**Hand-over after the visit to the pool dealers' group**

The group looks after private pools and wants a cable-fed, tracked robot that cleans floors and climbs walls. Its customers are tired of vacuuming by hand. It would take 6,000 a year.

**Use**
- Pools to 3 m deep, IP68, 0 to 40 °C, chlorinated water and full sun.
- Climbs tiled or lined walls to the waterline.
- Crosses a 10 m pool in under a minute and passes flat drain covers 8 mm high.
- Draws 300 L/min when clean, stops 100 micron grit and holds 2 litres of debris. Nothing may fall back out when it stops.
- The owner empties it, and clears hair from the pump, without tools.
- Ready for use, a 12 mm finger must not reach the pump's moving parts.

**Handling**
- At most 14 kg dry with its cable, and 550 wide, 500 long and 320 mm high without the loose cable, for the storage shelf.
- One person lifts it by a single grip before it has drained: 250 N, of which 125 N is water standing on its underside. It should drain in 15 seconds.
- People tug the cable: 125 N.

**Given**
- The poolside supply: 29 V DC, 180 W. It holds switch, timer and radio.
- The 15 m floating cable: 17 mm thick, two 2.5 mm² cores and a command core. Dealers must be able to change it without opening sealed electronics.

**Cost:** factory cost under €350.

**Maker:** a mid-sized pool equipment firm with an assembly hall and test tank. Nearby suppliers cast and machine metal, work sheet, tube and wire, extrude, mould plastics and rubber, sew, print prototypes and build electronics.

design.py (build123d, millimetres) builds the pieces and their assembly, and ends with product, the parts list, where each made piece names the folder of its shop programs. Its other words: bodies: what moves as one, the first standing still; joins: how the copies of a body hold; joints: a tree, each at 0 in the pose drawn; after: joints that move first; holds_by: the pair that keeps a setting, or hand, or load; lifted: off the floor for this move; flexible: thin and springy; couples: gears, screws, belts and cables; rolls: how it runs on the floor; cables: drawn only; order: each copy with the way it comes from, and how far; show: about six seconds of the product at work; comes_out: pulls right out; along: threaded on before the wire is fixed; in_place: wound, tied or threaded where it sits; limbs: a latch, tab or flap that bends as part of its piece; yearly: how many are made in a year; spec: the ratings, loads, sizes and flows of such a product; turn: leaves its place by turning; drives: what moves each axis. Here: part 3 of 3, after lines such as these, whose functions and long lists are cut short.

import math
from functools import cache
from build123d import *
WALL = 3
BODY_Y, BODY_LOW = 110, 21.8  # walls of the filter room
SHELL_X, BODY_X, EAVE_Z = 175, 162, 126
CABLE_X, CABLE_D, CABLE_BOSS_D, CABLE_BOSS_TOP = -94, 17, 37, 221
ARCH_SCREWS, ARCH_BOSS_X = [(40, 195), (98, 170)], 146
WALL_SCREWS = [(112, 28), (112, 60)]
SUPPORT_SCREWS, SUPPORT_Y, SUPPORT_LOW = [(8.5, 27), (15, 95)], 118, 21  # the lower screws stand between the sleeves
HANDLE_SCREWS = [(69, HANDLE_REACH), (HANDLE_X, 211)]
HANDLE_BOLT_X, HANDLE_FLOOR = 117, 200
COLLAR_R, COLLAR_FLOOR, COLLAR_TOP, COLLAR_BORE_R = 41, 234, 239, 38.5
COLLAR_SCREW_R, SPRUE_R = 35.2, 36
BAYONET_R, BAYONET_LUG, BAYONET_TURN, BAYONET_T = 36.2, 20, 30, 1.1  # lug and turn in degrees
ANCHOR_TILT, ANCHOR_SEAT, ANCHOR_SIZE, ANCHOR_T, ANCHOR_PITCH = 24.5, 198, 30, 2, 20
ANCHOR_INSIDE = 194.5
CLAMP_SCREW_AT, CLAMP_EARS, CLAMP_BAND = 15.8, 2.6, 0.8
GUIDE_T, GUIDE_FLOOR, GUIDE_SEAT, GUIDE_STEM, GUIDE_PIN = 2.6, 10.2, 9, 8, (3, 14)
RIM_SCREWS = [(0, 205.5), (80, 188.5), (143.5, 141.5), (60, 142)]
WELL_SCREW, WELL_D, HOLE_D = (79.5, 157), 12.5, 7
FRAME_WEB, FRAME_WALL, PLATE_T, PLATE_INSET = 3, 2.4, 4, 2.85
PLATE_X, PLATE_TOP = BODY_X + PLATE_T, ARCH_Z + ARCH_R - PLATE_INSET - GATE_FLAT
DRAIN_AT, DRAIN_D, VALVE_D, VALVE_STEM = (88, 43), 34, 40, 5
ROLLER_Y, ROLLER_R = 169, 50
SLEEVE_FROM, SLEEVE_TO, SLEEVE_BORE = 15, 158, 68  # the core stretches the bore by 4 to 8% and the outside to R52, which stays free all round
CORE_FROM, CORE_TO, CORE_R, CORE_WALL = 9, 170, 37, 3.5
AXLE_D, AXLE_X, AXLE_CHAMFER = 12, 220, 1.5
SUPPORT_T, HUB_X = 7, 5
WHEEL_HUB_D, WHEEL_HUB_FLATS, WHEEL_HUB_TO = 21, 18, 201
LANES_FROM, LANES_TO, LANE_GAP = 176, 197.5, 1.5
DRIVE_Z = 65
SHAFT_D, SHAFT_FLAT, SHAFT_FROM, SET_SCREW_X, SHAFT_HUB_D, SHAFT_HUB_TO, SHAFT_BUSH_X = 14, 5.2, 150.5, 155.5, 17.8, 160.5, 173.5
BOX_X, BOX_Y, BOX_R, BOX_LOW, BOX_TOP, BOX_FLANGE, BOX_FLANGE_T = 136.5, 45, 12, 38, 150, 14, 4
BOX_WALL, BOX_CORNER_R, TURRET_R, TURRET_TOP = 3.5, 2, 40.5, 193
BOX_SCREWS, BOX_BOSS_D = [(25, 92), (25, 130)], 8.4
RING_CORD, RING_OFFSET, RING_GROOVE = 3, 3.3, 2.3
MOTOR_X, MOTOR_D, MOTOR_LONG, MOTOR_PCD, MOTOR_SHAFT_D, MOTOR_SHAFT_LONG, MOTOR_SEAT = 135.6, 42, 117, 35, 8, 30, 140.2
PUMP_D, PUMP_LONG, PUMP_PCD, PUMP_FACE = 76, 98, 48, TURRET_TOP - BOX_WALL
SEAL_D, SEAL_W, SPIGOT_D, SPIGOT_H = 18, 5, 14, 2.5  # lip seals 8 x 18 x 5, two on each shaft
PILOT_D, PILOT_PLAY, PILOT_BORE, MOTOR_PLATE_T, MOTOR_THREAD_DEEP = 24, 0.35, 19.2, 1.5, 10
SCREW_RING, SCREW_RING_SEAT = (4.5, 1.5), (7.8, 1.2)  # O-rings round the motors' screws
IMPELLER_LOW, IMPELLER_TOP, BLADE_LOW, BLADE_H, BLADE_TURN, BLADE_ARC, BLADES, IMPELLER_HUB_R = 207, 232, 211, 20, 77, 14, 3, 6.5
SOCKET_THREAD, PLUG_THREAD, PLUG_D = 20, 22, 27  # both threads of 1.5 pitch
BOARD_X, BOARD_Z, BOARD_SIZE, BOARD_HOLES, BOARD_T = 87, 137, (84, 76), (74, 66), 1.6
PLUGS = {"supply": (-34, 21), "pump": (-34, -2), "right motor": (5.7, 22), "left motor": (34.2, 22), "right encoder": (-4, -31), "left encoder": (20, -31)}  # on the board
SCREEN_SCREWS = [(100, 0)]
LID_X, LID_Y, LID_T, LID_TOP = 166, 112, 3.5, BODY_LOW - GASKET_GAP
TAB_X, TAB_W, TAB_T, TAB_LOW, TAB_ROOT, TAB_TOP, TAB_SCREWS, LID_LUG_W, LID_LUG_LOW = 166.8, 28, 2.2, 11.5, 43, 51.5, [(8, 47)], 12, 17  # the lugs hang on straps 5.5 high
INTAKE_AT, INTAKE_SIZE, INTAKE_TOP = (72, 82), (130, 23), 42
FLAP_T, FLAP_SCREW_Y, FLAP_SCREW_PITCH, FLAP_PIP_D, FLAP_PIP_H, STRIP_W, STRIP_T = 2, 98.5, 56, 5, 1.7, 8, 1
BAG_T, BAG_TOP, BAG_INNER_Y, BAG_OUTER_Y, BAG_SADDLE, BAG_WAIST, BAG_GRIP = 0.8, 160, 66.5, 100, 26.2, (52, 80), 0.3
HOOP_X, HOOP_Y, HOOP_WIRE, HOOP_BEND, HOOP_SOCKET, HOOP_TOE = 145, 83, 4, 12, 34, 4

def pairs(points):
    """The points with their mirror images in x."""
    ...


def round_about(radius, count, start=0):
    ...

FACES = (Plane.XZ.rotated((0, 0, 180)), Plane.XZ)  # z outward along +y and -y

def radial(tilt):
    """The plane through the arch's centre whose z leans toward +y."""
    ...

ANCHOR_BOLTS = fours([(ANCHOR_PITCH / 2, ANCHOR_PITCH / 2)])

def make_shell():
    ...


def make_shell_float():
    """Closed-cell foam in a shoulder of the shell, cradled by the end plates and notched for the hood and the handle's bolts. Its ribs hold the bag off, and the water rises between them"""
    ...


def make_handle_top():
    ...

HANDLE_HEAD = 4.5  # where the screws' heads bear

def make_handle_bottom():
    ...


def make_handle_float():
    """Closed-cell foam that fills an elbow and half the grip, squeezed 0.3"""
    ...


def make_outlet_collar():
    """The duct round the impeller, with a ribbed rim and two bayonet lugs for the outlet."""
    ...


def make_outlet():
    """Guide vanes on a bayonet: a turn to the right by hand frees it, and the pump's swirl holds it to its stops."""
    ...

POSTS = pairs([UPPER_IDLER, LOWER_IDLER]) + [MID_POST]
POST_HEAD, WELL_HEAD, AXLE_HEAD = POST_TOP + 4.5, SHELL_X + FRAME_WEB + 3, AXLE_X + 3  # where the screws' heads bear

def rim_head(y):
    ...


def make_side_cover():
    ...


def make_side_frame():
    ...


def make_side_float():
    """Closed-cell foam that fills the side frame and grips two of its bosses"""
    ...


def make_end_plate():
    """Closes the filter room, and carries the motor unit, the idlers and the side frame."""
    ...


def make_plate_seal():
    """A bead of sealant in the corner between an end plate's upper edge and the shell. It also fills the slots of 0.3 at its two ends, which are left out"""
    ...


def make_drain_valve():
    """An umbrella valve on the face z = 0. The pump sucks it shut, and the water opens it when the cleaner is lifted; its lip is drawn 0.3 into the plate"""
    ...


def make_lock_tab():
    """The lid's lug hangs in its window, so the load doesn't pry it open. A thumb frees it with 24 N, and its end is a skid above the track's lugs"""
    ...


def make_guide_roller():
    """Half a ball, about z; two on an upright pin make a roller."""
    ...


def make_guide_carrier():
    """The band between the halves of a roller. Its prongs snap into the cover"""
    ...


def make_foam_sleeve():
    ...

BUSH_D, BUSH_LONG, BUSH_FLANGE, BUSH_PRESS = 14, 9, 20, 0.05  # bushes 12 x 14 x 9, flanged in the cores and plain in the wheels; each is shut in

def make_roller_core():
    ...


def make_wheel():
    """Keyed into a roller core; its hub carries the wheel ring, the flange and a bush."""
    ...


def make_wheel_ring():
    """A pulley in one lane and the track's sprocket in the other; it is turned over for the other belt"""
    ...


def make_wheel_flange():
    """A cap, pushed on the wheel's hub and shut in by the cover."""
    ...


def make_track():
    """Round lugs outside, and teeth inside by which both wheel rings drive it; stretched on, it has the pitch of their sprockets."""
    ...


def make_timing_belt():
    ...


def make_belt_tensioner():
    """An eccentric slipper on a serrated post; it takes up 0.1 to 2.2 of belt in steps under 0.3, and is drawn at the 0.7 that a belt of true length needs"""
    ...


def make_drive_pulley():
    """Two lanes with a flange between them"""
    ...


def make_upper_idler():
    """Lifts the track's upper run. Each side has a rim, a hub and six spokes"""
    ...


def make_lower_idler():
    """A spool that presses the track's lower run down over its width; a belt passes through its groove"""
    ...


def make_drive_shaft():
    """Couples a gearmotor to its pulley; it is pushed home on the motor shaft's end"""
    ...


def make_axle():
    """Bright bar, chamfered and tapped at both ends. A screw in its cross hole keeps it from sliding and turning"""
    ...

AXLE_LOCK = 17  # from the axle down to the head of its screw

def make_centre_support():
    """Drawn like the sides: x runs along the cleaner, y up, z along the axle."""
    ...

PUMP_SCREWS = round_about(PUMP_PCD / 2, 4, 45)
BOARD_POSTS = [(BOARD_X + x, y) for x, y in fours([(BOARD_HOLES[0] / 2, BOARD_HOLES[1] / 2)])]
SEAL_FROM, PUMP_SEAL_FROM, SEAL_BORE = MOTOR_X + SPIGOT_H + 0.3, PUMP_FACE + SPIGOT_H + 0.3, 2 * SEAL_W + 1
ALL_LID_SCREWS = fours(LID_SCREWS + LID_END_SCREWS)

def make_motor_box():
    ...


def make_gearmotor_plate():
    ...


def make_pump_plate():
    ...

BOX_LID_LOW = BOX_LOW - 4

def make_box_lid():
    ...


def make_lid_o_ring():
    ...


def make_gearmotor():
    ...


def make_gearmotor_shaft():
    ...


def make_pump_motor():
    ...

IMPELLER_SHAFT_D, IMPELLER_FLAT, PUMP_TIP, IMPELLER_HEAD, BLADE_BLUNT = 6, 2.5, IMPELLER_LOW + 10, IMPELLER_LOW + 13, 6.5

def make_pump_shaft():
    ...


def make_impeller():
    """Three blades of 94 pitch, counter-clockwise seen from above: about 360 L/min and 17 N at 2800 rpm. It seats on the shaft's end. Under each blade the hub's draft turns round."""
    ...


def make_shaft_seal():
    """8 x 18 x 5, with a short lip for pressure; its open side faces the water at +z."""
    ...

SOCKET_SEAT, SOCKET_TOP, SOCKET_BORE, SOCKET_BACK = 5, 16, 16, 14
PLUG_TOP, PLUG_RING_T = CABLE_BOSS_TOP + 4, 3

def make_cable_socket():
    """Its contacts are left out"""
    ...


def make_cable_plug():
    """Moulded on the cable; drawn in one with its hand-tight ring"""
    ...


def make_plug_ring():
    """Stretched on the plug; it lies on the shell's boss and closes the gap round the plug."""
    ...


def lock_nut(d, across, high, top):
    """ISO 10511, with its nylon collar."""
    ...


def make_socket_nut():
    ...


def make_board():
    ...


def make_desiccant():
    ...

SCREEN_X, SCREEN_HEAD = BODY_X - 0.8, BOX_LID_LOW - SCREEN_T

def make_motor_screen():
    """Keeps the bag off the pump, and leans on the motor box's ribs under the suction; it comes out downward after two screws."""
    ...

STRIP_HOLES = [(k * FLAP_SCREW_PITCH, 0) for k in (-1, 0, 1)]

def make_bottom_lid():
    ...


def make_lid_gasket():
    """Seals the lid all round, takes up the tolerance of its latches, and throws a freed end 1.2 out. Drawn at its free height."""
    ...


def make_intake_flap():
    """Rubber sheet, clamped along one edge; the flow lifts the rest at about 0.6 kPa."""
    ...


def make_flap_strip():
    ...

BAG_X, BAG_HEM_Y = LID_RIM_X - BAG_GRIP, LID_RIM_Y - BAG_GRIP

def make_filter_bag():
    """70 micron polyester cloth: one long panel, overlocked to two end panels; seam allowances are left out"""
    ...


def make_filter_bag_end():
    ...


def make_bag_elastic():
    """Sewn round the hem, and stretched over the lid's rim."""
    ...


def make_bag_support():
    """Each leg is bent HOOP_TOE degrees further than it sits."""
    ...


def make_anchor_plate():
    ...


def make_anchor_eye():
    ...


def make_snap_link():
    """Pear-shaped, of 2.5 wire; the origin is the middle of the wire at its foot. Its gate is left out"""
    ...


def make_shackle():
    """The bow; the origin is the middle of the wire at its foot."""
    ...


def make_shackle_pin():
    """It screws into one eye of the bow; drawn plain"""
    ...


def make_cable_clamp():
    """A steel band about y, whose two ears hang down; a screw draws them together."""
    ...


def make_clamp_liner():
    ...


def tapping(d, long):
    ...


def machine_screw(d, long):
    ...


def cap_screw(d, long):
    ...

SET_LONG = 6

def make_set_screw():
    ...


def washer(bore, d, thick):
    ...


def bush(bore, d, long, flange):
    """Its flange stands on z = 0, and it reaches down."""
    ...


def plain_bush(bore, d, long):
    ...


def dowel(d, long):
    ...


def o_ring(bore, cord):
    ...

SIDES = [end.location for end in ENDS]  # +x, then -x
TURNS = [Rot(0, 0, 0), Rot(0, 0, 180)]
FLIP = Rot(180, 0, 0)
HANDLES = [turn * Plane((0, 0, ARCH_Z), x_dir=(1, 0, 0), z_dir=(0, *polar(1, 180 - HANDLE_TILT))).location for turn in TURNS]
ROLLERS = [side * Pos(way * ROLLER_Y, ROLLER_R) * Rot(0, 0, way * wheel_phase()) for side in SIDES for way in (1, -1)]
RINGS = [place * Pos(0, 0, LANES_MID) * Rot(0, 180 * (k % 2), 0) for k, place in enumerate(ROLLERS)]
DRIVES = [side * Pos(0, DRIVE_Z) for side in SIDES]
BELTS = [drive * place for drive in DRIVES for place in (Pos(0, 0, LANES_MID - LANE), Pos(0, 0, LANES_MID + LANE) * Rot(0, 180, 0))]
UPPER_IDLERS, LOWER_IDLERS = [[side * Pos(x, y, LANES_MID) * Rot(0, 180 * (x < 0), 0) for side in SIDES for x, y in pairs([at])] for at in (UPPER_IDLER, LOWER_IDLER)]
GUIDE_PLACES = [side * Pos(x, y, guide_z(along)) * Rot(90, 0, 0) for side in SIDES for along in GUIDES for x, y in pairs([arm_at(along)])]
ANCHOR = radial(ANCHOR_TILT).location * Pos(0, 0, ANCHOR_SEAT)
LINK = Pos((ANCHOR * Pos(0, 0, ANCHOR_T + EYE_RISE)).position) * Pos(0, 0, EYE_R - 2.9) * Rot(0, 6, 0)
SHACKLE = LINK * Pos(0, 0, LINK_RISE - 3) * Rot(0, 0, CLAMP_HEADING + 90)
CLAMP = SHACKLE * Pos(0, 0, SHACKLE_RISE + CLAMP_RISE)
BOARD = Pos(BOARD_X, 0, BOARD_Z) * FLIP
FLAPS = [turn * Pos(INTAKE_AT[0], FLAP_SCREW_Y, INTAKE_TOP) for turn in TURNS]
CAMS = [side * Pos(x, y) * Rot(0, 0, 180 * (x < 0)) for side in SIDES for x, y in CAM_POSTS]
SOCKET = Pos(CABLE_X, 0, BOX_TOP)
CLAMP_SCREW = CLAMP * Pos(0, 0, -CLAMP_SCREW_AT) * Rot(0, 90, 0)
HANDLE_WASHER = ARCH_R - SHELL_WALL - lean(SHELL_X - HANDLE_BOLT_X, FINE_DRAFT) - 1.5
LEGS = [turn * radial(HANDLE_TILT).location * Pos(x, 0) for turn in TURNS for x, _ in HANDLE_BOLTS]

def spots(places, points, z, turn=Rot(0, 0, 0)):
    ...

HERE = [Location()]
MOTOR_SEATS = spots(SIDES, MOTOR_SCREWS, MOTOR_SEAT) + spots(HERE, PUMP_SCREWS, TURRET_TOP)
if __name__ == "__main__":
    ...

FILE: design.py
    handle_top, handle_bottom, handle_float, cover, frame, plate = make_handle_top(), make_handle_bottom(), make_handle_float(), make_side_cover(), make_side_frame(), make_end_plate()
    side_float, guide, sleeve, core, wheel, flange, track = make_side_float(), make_guide_roller(), make_foam_sleeve(), make_roller_core(), make_wheel(), make_wheel_flange(), make_track()
    belt, pulley, upper_idler, lower_idler, shaft, axle, support = make_timing_belt(), make_drive_pulley(), make_upper_idler(), make_lower_idler(), make_drive_shaft(), make_axle(), make_centre_support()
    gearmotor, gearmotor_shaft, seal, flap, bag_support, set_screw = make_gearmotor(), make_gearmotor_shaft(), make_shaft_seal(), make_intake_flap(), make_bag_support(), make_set_screw()
    small, medium, long, wide, longest = tapping(2.9, 9.5), tapping(3.5, 13), tapping(3.5, 16), tapping(4.2, 13), tapping(4.2, 25)
    m3, m4, m5 = machine_screw(3, 10), cap_screw(4, 14), machine_screw(5, 16)
    shell_float, tab, cam, strip, anchor_screw, pulley_screw, well_screw = make_shell_float(), make_lock_tab(), make_belt_tensioner(), make_flap_strip(), machine_screw(3, 12), cap_screw(5, 10), tapping(4.2, 16)
    m3_nut, m5_nut, m3_washer, m5_washer = lock_nut(3, 5.5, 2.4, 4), lock_nut(5, 8, 4.7, 6.2), washer(3.2, 9, 0.8), washer(5.3, 20, 1.2)
    ring, valve, gearmotor_plate, carrier, bag_end, plate_seal = make_wheel_ring(), make_drain_valve(), make_gearmotor_plate(), make_guide_carrier(), make_filter_bag_end(), make_plate_seal()
    sealing_ring, sealing_lip, screw_ring, guide_pin, wheel_bush = washer(5.4, 7, 1), washer(4.1, 5.4, 1.3), o_ring(*SCREW_RING), dowel(*GUIDE_PIN), plain_bush(AXLE_D, BUSH_D, BUSH_LONG)
    roller_bush, shaft_bush, pulley_washer = bush(AXLE_D, BUSH_D, BUSH_LONG, BUSH_FLANGE), bush(SHAFT_D, SHAFT_D + 2, 12, 22), washer(5.3, 25, 1.5)
    assembly = Compound(children=[
        Location() * make_shell(),  # Shell-1
        *[turn * shell_float for turn in TURNS],  # Shell float
        *[place * handle_top for place in HANDLES],  # Handle top
        *[place * Rot(0, 180, 0) * handle_bottom for place in HANDLES],  # Handle bottom
        *[place * half * handle_float for place in HANDLES for half in (Rot(0, 0, 0), Rot(0, 180, 0))],  # Handle float
        *[place * long for place in spots([h * Rot(0, 180, 0) for h in HANDLES], pairs(HANDLE_SCREWS), HANDLE_HEAD)],  # Handle screw
        *[leg * Pos(0, 0, HANDLE_FLOOR + 0.08) * Rot(0, 0, 30) * m5_nut for leg in LEGS],  # Handle nut
        *[leg * Pos(0, 0, HANDLE_WASHER) * m5_washer for leg in LEGS],  # Handle washer
        *[leg * Pos(0, 0, HANDLE_WASHER) * FLIP * m5 for leg in LEGS],  # Handle bolt
        Location() * make_outlet_collar(),  # Outlet collar-1
        *[place * small for place in spots(HERE, round_about(COLLAR_SCREW_R, 3, 90), COLLAR_FLOOR)],  # Collar screw
        Location() * make_outlet(),  # Outlet-1
        ANCHOR * make_anchor_plate(),  # Anchor plate-1
        ANCHOR * Rot(0, 0, 90) * make_anchor_eye(),  # Anchor eye-1
        *[place * anchor_screw for place in spots([ANCHOR], ANCHOR_BOLTS, ANCHOR_T)],  # Anchor screw
        *[place * m3_washer for place in spots([ANCHOR], ANCHOR_BOLTS, ANCHOR_INSIDE - ANCHOR_SEAT, FLIP)],  # Anchor washer
        *[place * m3_nut for place in spots([ANCHOR], ANCHOR_BOLTS, ANCHOR_INSIDE - ANCHOR_SEAT - 0.8, FLIP)],  # Anchor nut
        LINK * Rot(0, 0, 10) * make_snap_link(),  # Snap link-1
        SHACKLE * make_shackle(),  # Shackle-1
        SHACKLE * make_shackle_pin(),  # Shackle pin-1
        CLAMP * make_cable_clamp(),  # Cable clamp-1
        CLAMP * make_clamp_liner(),  # Clamp liner-1
        CLAMP_SCREW * Pos(0, 0, CLAMP_EARS / 2) * machine_screw(3, 8),  # Clamp screw-1
        CLAMP_SCREW * FLIP * Pos(0, 0, CLAMP_EARS / 2) * Rot(0, 0, 30) * m3_nut,  # Clamp nut-1
        *[side * support for side in SIDES],  # Centre support
        *[place * wide for place in spots([face.location for face in FACES], pairs(SUPPORT_SCREWS), SUPPORT_Y + WALL + 0.05)],  # Support screw
        Location() * make_motor_box(),  # Motor box-1
        Location() * make_box_lid(),  # Box lid-1
        Pos(0, 0, BOX_LOW - RING_GROOVE + RING_CORD / 2) * make_lid_o_ring(),  # Lid O-ring-1
        *[place * long for place in spots(HERE, ALL_LID_SCREWS, BOX_LID_LOW, FLIP)],  # Lid screw
        *[drive * Pos(0, 0, MOTOR_X) * gearmotor for drive in DRIVES],  # Drive gearmotor
        *[drive * Pos(0, 0, MOTOR_X) * gearmotor_shaft for drive in DRIVES],  # Drive gearmotor shaft
        Pos(0, 0, PUMP_FACE) * make_pump_motor(),  # Pump motor-1
        Pos(0, 0, PUMP_FACE) * make_pump_shaft(),  # Pump motor shaft-1
        *[place * Pos(0, 0, SCREW_RING[1] / 2 - SCREW_RING_SEAT[1]) * screw_ring for place in MOTOR_SEATS],  # Screw O-ring
        *[drive * Pos(0, 0, MOTOR_SEAT) * gearmotor_plate for drive in DRIVES],  # Gearmotor plate
        Pos(0, 0, TURRET_TOP) * make_pump_plate(),  # Pump plate-1
        *[place * Pos(0, 0, MOTOR_PLATE_T) * sealing_ring for place in MOTOR_SEATS],  # Sealing washer
        *[place * Pos(0, 0, MOTOR_PLATE_T - 0.15) * sealing_lip for place in MOTOR_SEATS],  # Sealing washer lip
        *[place * Pos(0, 0, MOTOR_PLATE_T + 1) * m4 for place in MOTOR_SEATS],  # Motor screw, thread lock
        *[place * Pos(0, 0, k * SEAL_W) * seal for place in spots(DRIVES, [(0, 0)], SEAL_FROM) + [Pos(0, 0, PUMP_SEAL_FROM)] for k in (0, 1)],  # Shaft seal
        Location() * make_impeller(),  # Impeller-1
        Pos(0, 0, IMPELLER_HEAD) * m3,  # Impeller screw, thread lock-1
        SOCKET * make_cable_socket(),  # Cable socket-1
        SOCKET * washer(SOCKET_THREAD + 0.2, 26, 1),  # Socket seal-1
        SOCKET * Pos(0, 0, -BOX_WALL) * FLIP * make_socket_nut(),  # Socket nut-1
        SOCKET * make_cable_plug(),  # Cable plug-1
        Pos(CABLE_X, 0, CABLE_BOSS_TOP) * make_plug_ring(),  # Plug ring-1
        BOARD * make_board(),  # Control board-1
        *[place * small for place in spots(HERE, BOARD_POSTS, BOARD_Z - BOARD_T, FLIP)],  # Board screw
        Pos(-40, 33, BOX_LOW - 0.5) * make_desiccant(),  # Desiccant-1
        *[drive * shaft for drive in DRIVES],  # Drive shaft
        *[drive * Pos(0, MOTOR_SHAFT_D / 2 - 1 + SET_LONG, SET_SCREW_X) * Rot(-90, 0, 0) * set_screw for drive in DRIVES],  # Set screw, thread lock
        *[side * plate for side in SIDES],  # End plate

        *[place * wide for place in spots(SIDES, pairs(WALL_SCREWS + BOX_SCREWS), PLATE_X)],  # Plate screw
        *[side * plate_seal for side in SIDES],  # Plate seal
        *[side * tab for side in SIDES],  # Lock tab
        *[place * small for place in spots(SIDES, pairs(TAB_SCREWS), TAB_X + TAB_T)],  # Tab screw
        *[place * valve for place in spots(SIDES, pairs([DRAIN_AT]), PLATE_X)],  # Drain valve
        *[drive * Pos(0, 0, SHAFT_BUSH_X) * shaft_bush for drive in DRIVES],  # Shaft bush
        *[drive * pulley for drive in DRIVES],  # Drive pulley
        *[drive * Pos(0, 0, LANES_TO) * pulley_washer for drive in DRIVES],  # Pulley washer
        *[drive * Pos(0, 0, LANES_TO + 1.5) * pulley_screw for drive in DRIVES],  # Pulley screw, thread lock
        *[place * belt for place in BELTS],  # Timing belt
        *[place * cam for place in CAMS],  # Belt tensioner
        *[place * Pos(0, 0, LANES_TO) * medium for place in CAMS],  # Tensioner screw
        *[place * upper_idler for place in UPPER_IDLERS],  # Upper idler
        *[place * lower_idler for place in LOWER_IDLERS],  # Lower idler
        *[side * Pos(ROLLER_Y, ROLLER_R) * axle for side in SIDES],  # Axle
        *[turn * Pos(0, ROLLER_Y, ROLLER_R - AXLE_LOCK) * FLIP * long for turn in TURNS],  # Axle lock screw
        *[place * core for place in ROLLERS],  # Roller core
        *[place * Pos(0, 0, SLEEVE_FROM) * sleeve for place in ROLLERS],  # Foam roller
        *[place * wheel for place in ROLLERS],  # Wheel
        *[place * ring for place in RINGS],  # Wheel ring
        *[place * flange for place in ROLLERS],  # Wheel flange
        *[place * Pos(0, 0, HUB_X) * FLIP * roller_bush for place in ROLLERS],  # Core bush
        *[place * Pos(0, 0, WHEEL_HUB_TO) * wheel_bush for place in ROLLERS],  # Wheel bush
        *[side * track for side in SIDES],  # Track
        *[side * frame for side in SIDES],  # Side frame
        *[place * longest for place in spots(SIDES, pairs(ARCH_SCREWS), SHELL_X + FRAME_WEB)],  # Frame screw
        *[side * side_float for side in SIDES],  # Side float
        *[side * cover for side in SIDES],  # Side cover
        *[side * Pos(x, y, rim_head(y)) * medium for side in SIDES for x, y in pairs(RIM_SCREWS)],  # Rim screw
        *[place * long for place in spots(SIDES, POSTS, POST_HEAD)],  # Post screw
        *[place * well_screw for place in spots(SIDES, pairs([WELL_SCREW]), WELL_HEAD)],  # Well screw
        *[place * m4 for place in spots(SIDES, pairs([(ROLLER_Y, ROLLER_R)]), AXLE_HEAD)],  # Axle screw, nylon patch
        *[place * carrier for place in GUIDE_PLACES],  # Guide carrier
        *[place * Pos(0, 0, -GUIDE_PIN[1] / 2) * guide_pin for place in GUIDE_PLACES],  # Guide pin
        *[place * half * guide for place in GUIDE_PLACES for half in (Rot(0, 0, 0), FLIP)],  # Guide roller
        Location() * make_motor_screen(),  # Motor screen-1
        *[place * small for place in spots(HERE, pairs(SCREEN_SCREWS), SCREEN_HEAD, FLIP)],  # Screen screw
        Location() * make_bottom_lid(),  # Bottom lid-1
        Location() * make_lid_gasket(),  # Lid gasket-1
        *[place * flap for place in FLAPS],  # Intake flap
        *[place * Pos(0, 0, FLAP_PIP_H) * strip for place in FLAPS],  # Flap strip
        *[place * small for place in spots(FLAPS, STRIP_HOLES, FLAP_PIP_H + STRIP_T)],  # Flap screw
        *[Pos(0, side * HOOP_Y, LID_TOP) * bag_support for side in (1, -1)],  # Bag support
        Location() * make_filter_bag(),  # Filter bag-1
        *[side * Pos(0, 0, BAG_X) * bag_end for side in SIDES],  # Filter bag end
        Location() * make_bag_elastic(),  # Bag elastic-1
    ])


def copies(name, *numbers):
    """Names of copies: the first so many, or those from one number to another."""
    first, last = numbers if len(numbers) == 2 else (1, numbers[0])
    return [f"{name}-{n}" for n in range(first, last + 1)]


def xyz(place):
    return [round(v, 3) for v in place.position]


def made(name, material, finish, **more):
    return {name: {"folder": name.lower().replace(" ", "_"), "material": material, "finish": finish, **more}}


def stainless(size, *names):
    return {name: {"bought": size, "material": "stainless steel 316", "finish": "stainless steel"} for name in names}


def tapped(d, pitch, places, mouth, end):
    return [{"male": False, "d": d, "pitch": pitch, "from": [x, y, mouth], "to": [x, y, end]} for x, y in places]


def hinge(name, place, axis=(1, 0, 0)):
    return {"name": name, "type": "hinge", "on": "frame", "moves": name, "at": xyz(place), "axis": list(axis)}


def put(names, way, travel):
    return {"put": [names] if isinstance(names, str) else names, "from": [round(v, 5) for v in way], "travel": travel}


def lead(d, finish, *points):
    """A cable on the frame through points, each heading for the next."""
    points = [Vector(p) for p in points]
    ways = [(points[min(k + 1, len(points) - 1)] - points[max(k - 1, 0)]).normalized() for k in range(len(points))]
    return {"d": d, "finish": finish, "through": [["frame", [round(v, 1) for v in p], [round(v, 3) for v in way]] for p, way in zip(points, ways)]}


BLUE, BLACK, WHITE = "#1496f0 plastic", "#161616 plastic", "white plastic"
# All three motors are ordered with the spigot and the long hard-chromed shaft that the lip seals need
GEARMOTOR = "planetary gear motor 42 x 117, 24 V, 76:1, 42 rpm, 2.7 N m, 0.95 A, Hall encoder 3.3 V, spigot 14, 4 x M4 on 35, hard-chromed stainless shaft 8 x 30"
PUMP = "brushed DC pump motor 76 x 98, 24 V, 120 W, 2800 rpm, 0.33 N m, 5 A, suppressed, with thermal cut-out, on two ball bearings, spigot 14, 4 x M4 on 48, hard-chromed stainless shaft 8 stepped to 6"
CLIP = "cable clamp 17 mm, band 9 wide, rubber-lined stainless steel"
BONDED_SEAL = "bonded seal M4, self-centring, 7 x 1, stainless steel and nitrile"
PANEL_SOCKET = "circular panel socket with sealing ring, 3 poles, 15 A, keyed, M20 x 1.5, IP68"
MOTOR_SCREW, PULLEY_SCREW, SET_SCREW, IMPELLER_SCREW = [f"{name} screw, thread lock" for name in ("Motor", "Pulley", "Set", "Impeller")]
AXLE_SCREW = "Axle screw, nylon patch"  # liquid thread lock would crack the cover
HANDS = ["left", "right"]  # +x and -x, running toward -y
ROLLER_NAMES = ["left rear roller", "left front roller", "right front roller", "right rear roller"]
UP, DOWN, OUT = Vector(0, 0, 1), Vector(0, 0, -1), [Vector(1, 0, 0), Vector(-1, 0, 0)]
ANCHOR_UP = radial(ANCHOR_TILT).z_dir


def handle_steps(k):
    up, out = Plane(HANDLES[k]).z_dir, Plane(HANDLES[k]).y_dir
    two = lambda name: copies(name, 2 * k + 1, 2 * k + 2)
    return [{"group": f"handle {k + 1}", "steps": [{"put": [f"Handle top-{k + 1}"]}, put(two("Handle float") + two("Handle nut"), -up, 40), put(f"Handle bottom-{k + 1}", -up, 40),
                                                   put(copies("Handle screw", 4 * k + 1, 4 * k + 4), -up, 45)]},
            put(f"@handle {k + 1}", out, 30), put(two("Handle washer"), -out, 15), put(two("Handle bolt"), -out, 25)]


def roller_steps(n, out):
    return [{"group": f"roller {n}", "steps": [{"put": [f"Roller core-{n}"]}, put(f"Core bush-{n}", -out, 15), put(f"Foam roller-{n}", -out, 160), put(f"Wheel-{n}", out, 20), put(f"Wheel bush-{n}", out, 15)]},
            put(f"@roller {n}", out, 225)]


def guide_steps(n, out):
    up = Plane(GUIDE_PLACES[n - 1]).z_dir
    return [{"group": f"guide {n}", "steps": [{"put": [f"Guide roller-{2 * n}"]}, put(f"Guide pin-{n}", up, 10), put(f"Guide carrier-{n}", up, 10), put(f"Guide roller-{2 * n - 1}", up, 10)]},
            put(f"@guide {n}", out, 30)]


def side_steps(k):
    n, out, a, b = k + 1, OUT[k], 2 * k + 1, 2 * k + 2
    some = lambda name, count: copies(name, count * k + 1, count * k + count)
    return [*roller_steps(a, out), *roller_steps(b, out),
            put([f"Timing belt-{a}", f"Lower idler-{a}"], out, 50), put(some("Wheel ring", 2), out, 50), put(f"Drive pulley-{n}", out, 30), put(f"Pulley washer-{n}", out, 10), put(f"{PULLEY_SCREW}-{n}", out, 20),
            put([f"Timing belt-{b}", f"Lower idler-{b}"], out, 50), put(some("Upper idler", 2), out, 30),
            put(some("Belt tensioner", 2), out, 30), put(some("Tensioner screw", 2), out, 20), put(f"Track-{n}", out, 55), put(some("Wheel flange", 2), out, 30),
            put(f"Side frame-{n}", out, 30), put(some("Frame screw", 4), out, 70), put(f"Side float-{n}", out, 45),
            {"group": f"cover {n}", "steps": [{"put": [f"Side cover-{n}"]}, *[step for g in range(4 * k + 1, 4 * k + 5) for step in guide_steps(g, out)]]},
            put(f"@cover {n}", out, 50), put(some("Rim screw", 7) + some("Post screw", 5) + some("Well screw", 2) + some(AXLE_SCREW, 2), out, 65)]


def end_steps(k):
    n, out = k + 1, OUT[k]
    two = lambda name: copies(name, 2 * k + 1, 2 * k + 2)
    return [{"group": f"end {n}", "steps": [{"put": [f"End plate-{n}"]}, put(f"Shaft bush-{n}", out, 15), put(two("Drain valve"), out, 12), put(f"Lock tab-{n}", out, 10), put(two("Tab screw"), out, 15)]},
            put(f"@end {n}", out, 45), put(copies("Plate screw", 8 * k + 1, 8 * k + 8), out, 25), put(f"Plate seal-{n}", out, 12)]


def mount_steps(k, plate, out):
    """One motor's screws with their seals."""
    four = lambda name: copies(name, 4 * k + 1, 4 * k + 4)
    return [put(four("Screw O-ring"), out, 35), put(plate, out, 35), put(four("Sealing washer") + four("Sealing washer lip"), out, 35), put(four(MOTOR_SCREW), out, 40)]


def motor_steps(k):
    n, out = k + 1, OUT[k]
    return [{"put": [f"Drive gearmotor-{n}", f"Drive gearmotor shaft-{n}"], "path": [list(-out * (MOTOR_SHAFT_LONG + 1.5)), [0, 0, -70]]},
            *mount_steps(k, f"Gearmotor plate-{n}", out), put(f"Drive shaft-{n}", out, 25), put(f"{SET_SCREW}-{n}", UP, 12)]


def plug(name):
    """The last two points of a lead that ends in that socket of the board."""
    return [(BOARD * Pos(*PLUGS[name], z)).position for z in (20, BOARD_T + 6)]


MOTOR_PLUG, MOTOR_PLUG_Z = MOTOR_X - MOTOR_LONG + 7, DRIVE_Z + MOTOR_D / 2 + 1
TAB_SWING = 6.5  # degrees
CLAMP_AT, CLAMP_WAY = CLAMP.position, -Plane(CLAMP).y_dir

product = {
    "name": "Tracked wall-climbing pool cleaning robot",
    "yearly": 6000,
    "pieces": {
        # The foam of the eight floats is rigid and closed-cell
        **made("Shell", "ASA", BLUE), **made("Handle top", "ASA", BLUE), **made("Handle bottom", "ASA", BLUE), **made("End plate", "PBT-GF30", BLUE),
        **made("Handle float", "foam", "white foam"), **made("Shell float", "foam", "white foam"), **made("Outlet collar", "ASA", BLACK), **made("Outlet", "ASA", BLACK),
        **made("Side frame", "ASA", BLACK), **made("Side float", "foam", "white foam"), **made("Side cover", "ASA", BLACK), **made("Guide roller", "acetal (POM)", BLACK), **made("Guide carrier", "acetal (POM)", BLACK),
        **made("Centre support", "PP-GF30", BLACK), **made("Roller core", "PVC", BLACK),
        **made("Foam roller", "foam", "#4e4642 foam"),  # PVA sponge
        **made("Wheel", "acetal (POM)", BLACK), **made("Wheel ring", "acetal (POM)", BLACK), **made("Wheel flange", "acetal (POM)", WHITE), **made("Track", "rubber EPDM", "#858c8a rubber"),
        **made("Drive pulley", "acetal (POM)", WHITE), **made("Upper idler", "acetal (POM)", WHITE), **made("Lower idler", "acetal (POM)", WHITE),
        **made("Belt tensioner", "acetal (POM)", WHITE), **made("Lock tab", "acetal (POM)", BLACK), **made("Flap strip", "stainless steel 316", "stainless steel"),
        **made("Drive shaft", "stainless steel 316", "stainless steel"), **made("Axle", "stainless steel 316", "stainless steel"),
        **made("Motor box", "PBT-GF30", BLACK), **made("Box lid", "PBT-GF30", BLACK), **made("Impeller", "PBT-GF30", "#2a2a2a plastic"),
        **made("Control board", "FR4", "green"), **made("Motor screen", "PP", WHITE), **made("Bottom lid", "ASA", BLUE),
        **made("Intake flap", "rubber EPDM", "black rubber"), **made("Plug ring", "rubber EPDM", "black rubber"), **made("Filter bag", "fabric", "white fabric"), **made("Filter bag end", "fabric", "white fabric"),
        **made("Bag support", "stainless steel 316", "stainless steel", flexible=True),
        **made("Gearmotor plate", "stainless steel 316", "stainless steel"), **made("Pump plate", "stainless steel 316", "stainless steel"),
        **made("Anchor plate", "stainless steel 316", "stainless steel"), **made("Anchor eye", "stainless steel 316", "stainless steel"),
        **stainless("TAPPING 2.9x9.5", "Collar screw", "Board screw", "Flap screw", "Tab screw", "Screen screw"), **stainless("TAPPING 3.5x13", "Rim screw", "Tensioner screw"),
        **stainless("TAPPING 3.5x16", "Handle screw", "Lid screw", "Post screw", "Axle lock screw"), **stainless("TAPPING 4.2x13", "Support screw", "Plate screw"),
        **stainless("TAPPING 4.2x16", "Well screw"), **stainless("TAPPING 4.2x25", "Frame screw"),
        **stainless("ISO7045 M3x8", "Clamp screw"), **stainless("ISO7045 M3x10", IMPELLER_SCREW), **stainless("ISO7045 M3x12", "Anchor screw"),
        **stainless("ISO4762 M4x14", MOTOR_SCREW, AXLE_SCREW), **stainless("ISO4762 M5x10", PULLEY_SCREW),
        **stainless("ISO7045 M5x16", "Handle bolt"), **stainless("ISO4026 M5x6", SET_SCREW), **stainless("ISO10511 M3", "Anchor nut", "Clamp nut"), **stainless("ISO7040 M5", "Handle nut"),
        **stainless("large washer ISO7093 M3, 9 x 0.8", "Anchor washer"), **stainless("ISO2338 3x14", "Guide pin"),
        **stainless("penny washer M5, 20 x 1.2", "Handle washer"), **stainless("penny washer M5, 25 x 1.5", "Pulley washer"),
        **stainless("pear-shaped snap link 2.5 x 28", "Snap link"), **stainless("D shackle 3 mm with its pin", "Shackle", "Shackle pin"), **stainless(CLIP, "Cable clamp"),
        "Clamp liner": {"bought": CLIP, "material": "rubber EPDM", "finish": "black rubber"},
        **stainless(BONDED_SEAL, "Sealing washer"), "Sealing washer lip": {"bought": BONDED_SEAL, "material": "rubber NBR", "finish": "black rubber"},
        "Lid O-ring": {"bought": "O-ring 228 x 3, nitrile, laid in its groove", "material": "rubber NBR", "finish": "black rubber"},
        "Screw O-ring": {"bought": "ORING 4.5x1.5", "material": "rubber NBR", "finish": "black rubber"},
        "Shaft seal": {"bought": "rotary shaft seal 8 x 18 x 5, twin lip, pressure type for 5 bar, nitrile, stainless spring", "material": "rubber NBR", "finish": "black rubber", "grams": 3},
        "Drain valve": {"bought": "umbrella check valve 40, snap-in stem 5, for a wall of 4, silicone", "material": "silicone", "finish": "black rubber"},
        "Plate seal": {"bought": "hybrid polymer sealant for pools, run as a bead", "material": "rubber", "finish": "black rubber"},
        "Lid gasket": {"bought": "self-adhesive sealing strip 4 x 4, soft EPDM sponge (8 kPa), 1.1 m laid as a frame", "material": "foam", "finish": "black foam"},
        "Bag elastic": {"bought": "elastic tape 6 x 1.2, chlorine-proof, sewn to a ring", "material": "rubber", "finish": "white fabric"},
        "Drive gearmotor": {"bought": GEARMOTOR, "material": "steel and zinc", "finish": "steel", "grams": 700, "threads": tapped(4, 0.7, round_about(MOTOR_PCD / 2, 4, 45), 0, -MOTOR_THREAD_DEEP)},
        "Drive gearmotor shaft": {"bought": GEARMOTOR, "material": "stainless steel 316", "finish": "stainless steel", "grams": 20},
        "Pump motor": {"bought": PUMP, "material": "steel and zinc", "finish": "blackened steel", "grams": 1900, "threads": tapped(4, 0.7, PUMP_SCREWS, 0, -MOTOR_THREAD_DEEP)},
        "Pump motor shaft": {"bought": PUMP, "material": "stainless steel 316", "finish": "stainless steel", "grams": 20,
                             "threads": tapped(3, 0.5, [(0, 0)], PUMP_TIP - PUMP_FACE, PUMP_TIP - PUMP_FACE - 10)},
        "Cable socket": {"bought": PANEL_SOCKET, "material": "PA6", "finish": BLACK, "grams": 16,
                         "threads": [{"male": True, "d": SOCKET_THREAD, "pitch": 1.5, "from": [0, 0, 0], "to": [0, 0, -SOCKET_BACK]}, {"male": True, "d": PLUG_THREAD, "pitch": 1.5, "from": [0, 0, SOCKET_SEAT], "to": [0, 0, SOCKET_TOP]}]},
        "Socket seal": {"bought": PANEL_SOCKET, "material": "rubber NBR", "finish": "black rubber"},
        "Socket nut": {"bought": "locknut M20 x 1.5, nylon", "material": "PA6", "finish": BLACK, "grams": 2, "threads": tapped(SOCKET_THREAD, 1.5, [(0, 0)], 0, 6)},
        "Cable plug": {"bought": "circular plug with screw ring M22 x 1.5, 3 poles, 15 A, keyed, IP68, moulded on the floating cable", "material": "PVC", "finish": BLUE, "grams": 45,
                       "threads": tapped(PLUG_THREAD, 1.5, [(0, 0)], SOCKET_SEAT + 2, SOCKET_TOP)},
        "Desiccant": {"bought": "silica gel sachet 15 g, self-adhesive", "material": "paper", "finish": "#d9a860 paper", "grams": 15},
        # The belts' rubber is polyurethane on aramid cords
        "Timing belt": {"bought": "timing belt HTD 5M, 5 mm pitch, 9 wide, endless, 440 long, 88 teeth", "material": "rubber", "finish": "black rubber", "grams": 14, "flexible": True},
        # The bushes are of a grade for use under water; nylon would swell and seize
        "Shaft bush": {"bought": "flanged plain bush 14 x 16 x 12, flange 22, plastic", "material": "acetal (POM)", "finish": "dark grey plastic"},
        "Core bush": {"bought": "flanged plain bush 12 x 14 x 9, flange 20, plastic", "material": "acetal (POM)", "finish": "dark grey plastic"},
        "Wheel bush": {"bought": "plain bush 12 x 14 x 9, plastic", "material": "acetal (POM)", "finish": "dark grey plastic"},
    },
    "bodies": {
        "frame": ["Shell-1"],
        **{f"{hand} drive": [f"{name}-{n}" for name in ("Drive gearmotor shaft", "Drive shaft", SET_SCREW, "Drive pulley", "Pulley washer", PULLEY_SCREW)] for n, hand in enumerate(HANDS, 1)},
        **{roller: [f"{name}-{n}" for name in ("Roller core", "Foam roller", "Wheel", "Wheel ring", "Wheel flange", "Core bush", "Wheel bush")] for n, roller in enumerate(ROLLER_NAMES, 1)},
        "filter": ["Bottom lid-1", "Lid gasket-1", "Filter bag-1", *copies("Filter bag end", 2), "Bag elastic-1", *copies("Intake flap", 2), *copies("Flap strip", 2), *copies("Flap screw", 6), *copies("Bag support", 2)],
        "impeller": ["Pump motor shaft-1", "Impeller-1", f"{IMPELLER_SCREW}-1"],
        **{f"{kind} idler {n}".lower(): [f"{kind} idler-{n}"] for kind in ("Upper", "Lower") for n in range(1, 5)},
        **{f"guide roller {n}": [f"Guide pin-{n}", *copies("Guide roller", 2 * n - 1, 2 * n)] for n in range(1, 9)},
    },
    "joins": [
        ["Outlet-1", "Outlet collar-1", "snap"], ["Anchor eye-1", "Anchor plate-1", "weld"],  # TIG, from behind the plate
        ["Snap link-1", "Anchor eye-1", "linked"], ["Shackle-1", "Snap link-1", "linked"], ["Cable clamp-1", "Shackle pin-1", "linked"],
        ["Desiccant-1", "Box lid-1", "glue"], ["Lid gasket-1", "Bottom lid-1", "glue"],  # by their own adhesive
        *[[f"Plate seal-{n}", name, "glue"] for n in (1, 2) for name in (f"End plate-{n}", "Shell-1")],
        ["Plug ring-1", "Cable plug-1", "press"],  # stretched on
        ["Filter bag-1", "Bottom lid-1", "clamp"],  # the elastic clamps its hem on the rim
        *[[name, "Filter bag-1", "sew"] for name in (*copies("Filter bag end", 2), "Bag elastic-1")],
        *[[f"Drain valve-{n}", f"End plate-{(n + 1) // 2}", "snap"] for n in range(1, 5)],
        *[[f"Guide carrier-{n}", f"Side cover-{(n + 3) // 4}", "snap"] for n in range(1, 9)],
        *[[f"Guide roller-{n}", f"Guide pin-{(n + 1) // 2}", "press"] for n in range(1, 17)],
        # Seals and bushes are sold oversize for their bores; drawn as fitted
        *[[name, "Motor box-1", "press"] for name in copies("Shaft seal", 6)],
        *[[f"Shaft bush-{n}", f"End plate-{n}", "press"] for n in (1, 2)],
        *[[f"Bag support-{n}", "Bottom lid-1", "clamp"] for n in (1, 2)],  # sprung legs in sockets
        *[[f"Side float-{n}", f"Side frame-{n}", "press"] for n in (1, 2)],  # squeezed on two bosses and shut in by the cover
        # A sleeve is stretched on wet; a wheel is a push fit, driven by three keys, and so is its flange; the cover shuts them in
        *[[f"{a}-{n}", f"{b}-{n}", "press"] for n in range(1, 5) for a, b in (("Foam roller", "Roller core"), ("Wheel", "Roller core"), ("Core bush", "Roller core"), ("Wheel bush", "Wheel"), ("Wheel flange", "Wheel"))],
    ],
    "joints": [
        *[hinge(f"{hand} drive", drive * Pos(0, 0, PLATE_X)) for hand, drive in zip(HANDS, DRIVES)],
        *[hinge(name, place * Pos(0, 0, CORE_TO / 2)) for name, place in zip(ROLLER_NAMES, ROLLERS)],
        hinge("impeller", Pos(0, 0, IMPELLER_LOW), UP),
        *[hinge(f"{kind} idler {n}", place) for kind, places in (("upper", UPPER_IDLERS), ("lower", LOWER_IDLERS)) for n, place in enumerate(places, 1)],
        *[hinge(f"guide roller {n}", place, UP) for n, place in enumerate(GUIDE_PLACES, 1)],
        {"name": "filter", "type": "slide", "on": "frame", "moves": "filter", "at": [0, 0, BODY_LOW], "axis": list(DOWN), "range": [0, BAG_TOP - 5], "comes_out": True, "lifted": True,
         "after": {"lock tab 1": TAB_SWING, "lock tab 2": TAB_SWING}, "holds_by": ["lock tab 1", "Bottom lid-1"]},  # both tabs hold it
    ],
    "couples": [
        *[{"follows": name, "drive": f"{HANDS[k // 2]} drive", "ratio": 1, "between": [f"Wheel ring-{k + 1}", f"Drive pulley-{k // 2 + 1}"], "belt": f"Timing belt-{k + 1}"} for k, name in enumerate(ROLLER_NAMES)],
        *[{"follows": f"{kind} idler {k + 1}".lower(), "drive": ROLLER_NAMES[k], "between": [f"{kind} idler-{k + 1}", f"Wheel ring-{k + 1}"], "belt": f"Track-{k // 2 + 1}"} for kind in ("Upper", "Lower") for k in range(4)],
    ],
    # 41.6 rpm gives 13 m/min and 54 N a side at the rollers; the bridges' current limit sets the peak
    "drives": [
        *[{"joint": f"{hand} drive", "by": [f"Drive gearmotor-{n}", f"Drive gearmotor shaft-{n}"], "rated": 2.7, "peak": 3.2, "speed": 250} for n, hand in enumerate(HANDS, 1)],
        {"joint": "impeller", "by": ["Pump motor-1", "Pump motor shaft-1"], "rated": 0.33, "peak": 0.5, "speed": 16800},
    ],
    "rolls": {"along": [0, -1, 0], "wheels": [[name, f"Foam roller-{n}"] for n, name in enumerate(ROLLER_NAMES, 1)], "driven_by": ROLLER_NAMES[0]},
    "limbs": [{"name": f"intake flap {n}", "of": f"Intake flap-{n}", "box": [[-INTAKE_SIZE[0], -40, -1], [INTAKE_SIZE[0], -6, FLAP_T + 1]],
               "at": xyz(flap * Pos(0, -6, FLAP_T)), "axis": [-side, 0, 0], "range": [0, 60]} for n, side, flap in zip((1, 2), (1, -1), FLAPS)]
             + [{"name": f"lock tab {n}", "of": f"Lock tab-{n}", "box": [[-TAB_W, 0, TAB_X - 2], [TAB_W, TAB_ROOT, TAB_X + 5]],
                 "at": [side * (TAB_X + TAB_T / 2), 0, TAB_ROOT], "axis": [0, -side, 0], "range": [0, TAB_SWING]} for n, side in ((1, 1), (2, -1))],
    # Supply: 29 V, 6.2 A from the poolside box, which holds the switch, the timer and the radio; cutting it stops all three motors.
    # The floating cable (2 x 2.5 mm2 and a command core) passes the clamp and plugs into the motor box, whose socket is wired to J1. Of its 15 m only the end is drawn
    # At the ratings: pump 120 W, two gearmotors of 23 W, board 3 W and cable 8 W make 177 W, or 6.1 A.
    # 29 V rail, behind a MOSFET against reversed supply and a surge diode: the pump switch (5 A, J4). The 24 V motors get their share of it by pulse width.
    # By its shunt the controller holds the pump to 7.6 A on a soft start, 5 A after and 110 W while both drives are at their limit, and stops it when it is jammed or out of the water; the motor's own cut-out backs this up.
    # Drive rail, behind fuse F1 3.15 A: two bridges (0.95 A rated, 1.1 A limit; J2 left and J3 right), and a step-down converter to 5 V for the pump's gate driver.
    # 3.3 V rail, 30 mA: controller and tilt sensor on the board, and each gearmotor's Hall encoder (J5 left, J6 right).
    "cables": [
        lead(CABLE_D, "#1496f0 rubber", (CABLE_X, 0, PLUG_TOP), (CABLE_X, 0, 235), (CABLE_X + 1, 1, 264), (-83, 9, 286), (-62, 27, 287), (-30, 54, 276), CLAMP_AT - CLAMP_WAY * 10, CLAMP_AT + CLAMP_WAY * 8,
             (33, 107, 274), (43, 114, 304), (46, 115, 360), (48, 115, 470), (51, 115, 640)),
        lead(5, "black rubber", (CABLE_X, 0, BOX_TOP - SOCKET_BACK), (CABLE_X + 1, -3, 120), (-78, -26, 98), (-40, -35, 80), (0, -35, 77), (32, -35, 80), (50, -24, 98), *plug("supply")),
        lead(4, "red rubber", (PUMP_D / 2 + 1, 0, PUMP_FACE - PUMP_LONG + 7), (47, 2, 100), *plug("pump")),
        lead(3, "red rubber", (MOTOR_PLUG + 1, -8, MOTOR_PLUG_Z), (MOTOR_PLUG + 5, -20, 85), (45, -25, 84), (95, -24, 88), (117, -21, 100), *plug("left motor")),
        lead(3, "red rubber", (-MOTOR_PLUG - 1, -8, MOTOR_PLUG_Z), (-MOTOR_PLUG + 3, -21, 85), (0, -27, 84), (40, -29, 86), (75, -27, 93), (91, -22, 103), *plug("right motor")),
        lead(2.5, "grey rubber", (MOTOR_PLUG, 8, MOTOR_PLUG_Z), (MOTOR_PLUG + 4, 19, 86), (45, 24, 87), (88, 28, 94), (104, 31, 106), *plug("left encoder")),
        lead(2.5, "grey rubber", (-MOTOR_PLUG, 8, MOTOR_PLUG_Z), (-MOTOR_PLUG + 4, 21, 86), (0, 28, 85), (40, 32, 87), (68, 33, 95), (81, 31, 107), *plug("right encoder")),
    ],
    "order": [
        {"put": ["Shell-1"]}, *handle_steps(0), *handle_steps(1),
        put("Outlet collar-1", UP, 30), put(copies("Collar screw", 3), UP, 20),
        {"group": "anchor", "steps": [{"put": ["Anchor plate-1"]}, put("Anchor eye-1", ANCHOR_UP, 10)]}, put("@anchor", ANCHOR_UP, 15),
        put(copies("Anchor screw", 4), ANCHOR_UP, 25), put(copies("Anchor washer", 4), -ANCHOR_UP, 12), put(copies("Anchor nut", 4), -ANCHOR_UP, 12),
        *[{"put": [f"Shell float-{n}"], "path": [[0, -way * 45, 0], [0, 0, -160]]} for n, way in ((1, 1), (2, -1))],
        *[step for k, way in enumerate((1, -1)) for step in (put(f"Centre support-{k + 1}", (0, way, 0), 45), put(copies("Support screw", 4 * k + 1, 4 * k + 4), (0, way, 0), 40), put(f"Axle-{k + 1}", OUT[0], 240),
                                                            put(f"Axle lock screw-{k + 1}", DOWN, 25))],
        {"group": "motor unit", "steps": [
            {"put": ["Motor box-1"]}, *[put(f"Shaft seal-{n}", way, 30) for n, way in enumerate((OUT[0], OUT[0], OUT[1], OUT[1], UP, UP), 1)],
            put(["Cable socket-1", "Socket seal-1"], UP, 20), put("Socket nut-1", DOWN, 115), put("Control board-1", DOWN, 110), put(copies("Board screw", 4), DOWN, 110),
            put(["Pump motor-1", "Pump motor shaft-1"], DOWN, 195), *mount_steps(2, "Pump plate-1", UP),
            *motor_steps(0), *motor_steps(1),
            {"group": "box lid", "steps": [{"put": ["Box lid-1"]}, put("Lid O-ring-1", UP, 10), put("Desiccant-1", UP, 10)]}, put("@box lid", DOWN, 45), put(copies("Lid screw", len(ALL_LID_SCREWS)), DOWN, 20),
            put("Impeller-1", UP, 25), put(f"{IMPELLER_SCREW}-1", UP, 15)]},
        put("@motor unit", DOWN, 225), {**put("Outlet-1", UP, 15), "turn": {"at": [0, 0, COLLAR_TOP], "axis": list(UP), "angle": -BAYONET_TURN}},
        *end_steps(0), *end_steps(1), *side_steps(0), *side_steps(1),
        {"group": "cable end", "steps": [{"put": ["Cable plug-1"]}, put("Plug ring-1", UP, 10)]}, put("@cable end", UP, 70), put("Motor screen-1", DOWN, 165), put(copies("Screen screw", 2), DOWN, 30),
        {"group": "filter", "steps": [{"put": ["Bottom lid-1"]}, put("Lid gasket-1", UP, 35), put(copies("Intake flap", 2), UP, 10), put(copies("Flap strip", 2), UP, 10), put(copies("Flap screw", 6), UP, 15),
                                      put(copies("Bag support", 2), UP, 20),
                                      {"group": "bag", "steps": [{"put": ["Filter bag-1"]}, put("Filter bag end-1", OUT[0], 5), put("Filter bag end-2", OUT[1], 5), put("Bag elastic-1", DOWN, 10)]},
                                      put("@bag", UP, 150)]},
        put("@filter", DOWN, 155),
        {"group": "cable grip", "steps": [{"put": ["Cable clamp-1", "Clamp liner-1"]}, put("Clamp screw-1", Plane(CLAMP).x_dir, 12), put("Clamp nut-1", -Plane(CLAMP).x_dir, 8),
                                          put("Shackle-1", DOWN, 15), put("Shackle pin-1", Plane(SHACKLE).x_dir, 20)]},
        put("@cable grip", UP, 20), {"put": ["Snap link-1"], "in_place": "opened"},
    ],
    "show": [
        {"move": {"impeller": 720, "intake flap 1": 50, "intake flap 2": 50}, "seconds": 1},
        {"move": {"left drive": 500, "right drive": 500, "impeller": 2880}, "seconds": 2, "steady": True},
        {"move": {"left drive": 0, "right drive": 0, "impeller": 5040}, "seconds": 2, "steady": True},
        {"move": {"impeller": 5760, "intake flap 1": 0, "intake flap 2": 0}, "seconds": 1},
    ],
    "spec": {"size": [490, 450, None], "grams": 12500, "volts": 29, "watts": 180, "ip": 68, "depth_m": 3, "use": "outdoor, wet", "celsius": [0, 40], "rpm": 2800,
             # Lifted out by one handle before it has drained, with that water on the lid; a tug at the cable
             "loads": [{"on": "Handle top-1", "newtons": 250, "way": [0, 0, 1]}, {"on": "Bottom lid-1", "newtons": 125, "way": [0, 0, -1]}, {"on": "Anchor eye-1", "newtons": 125, "way": [0, 0, 1]}]},
}
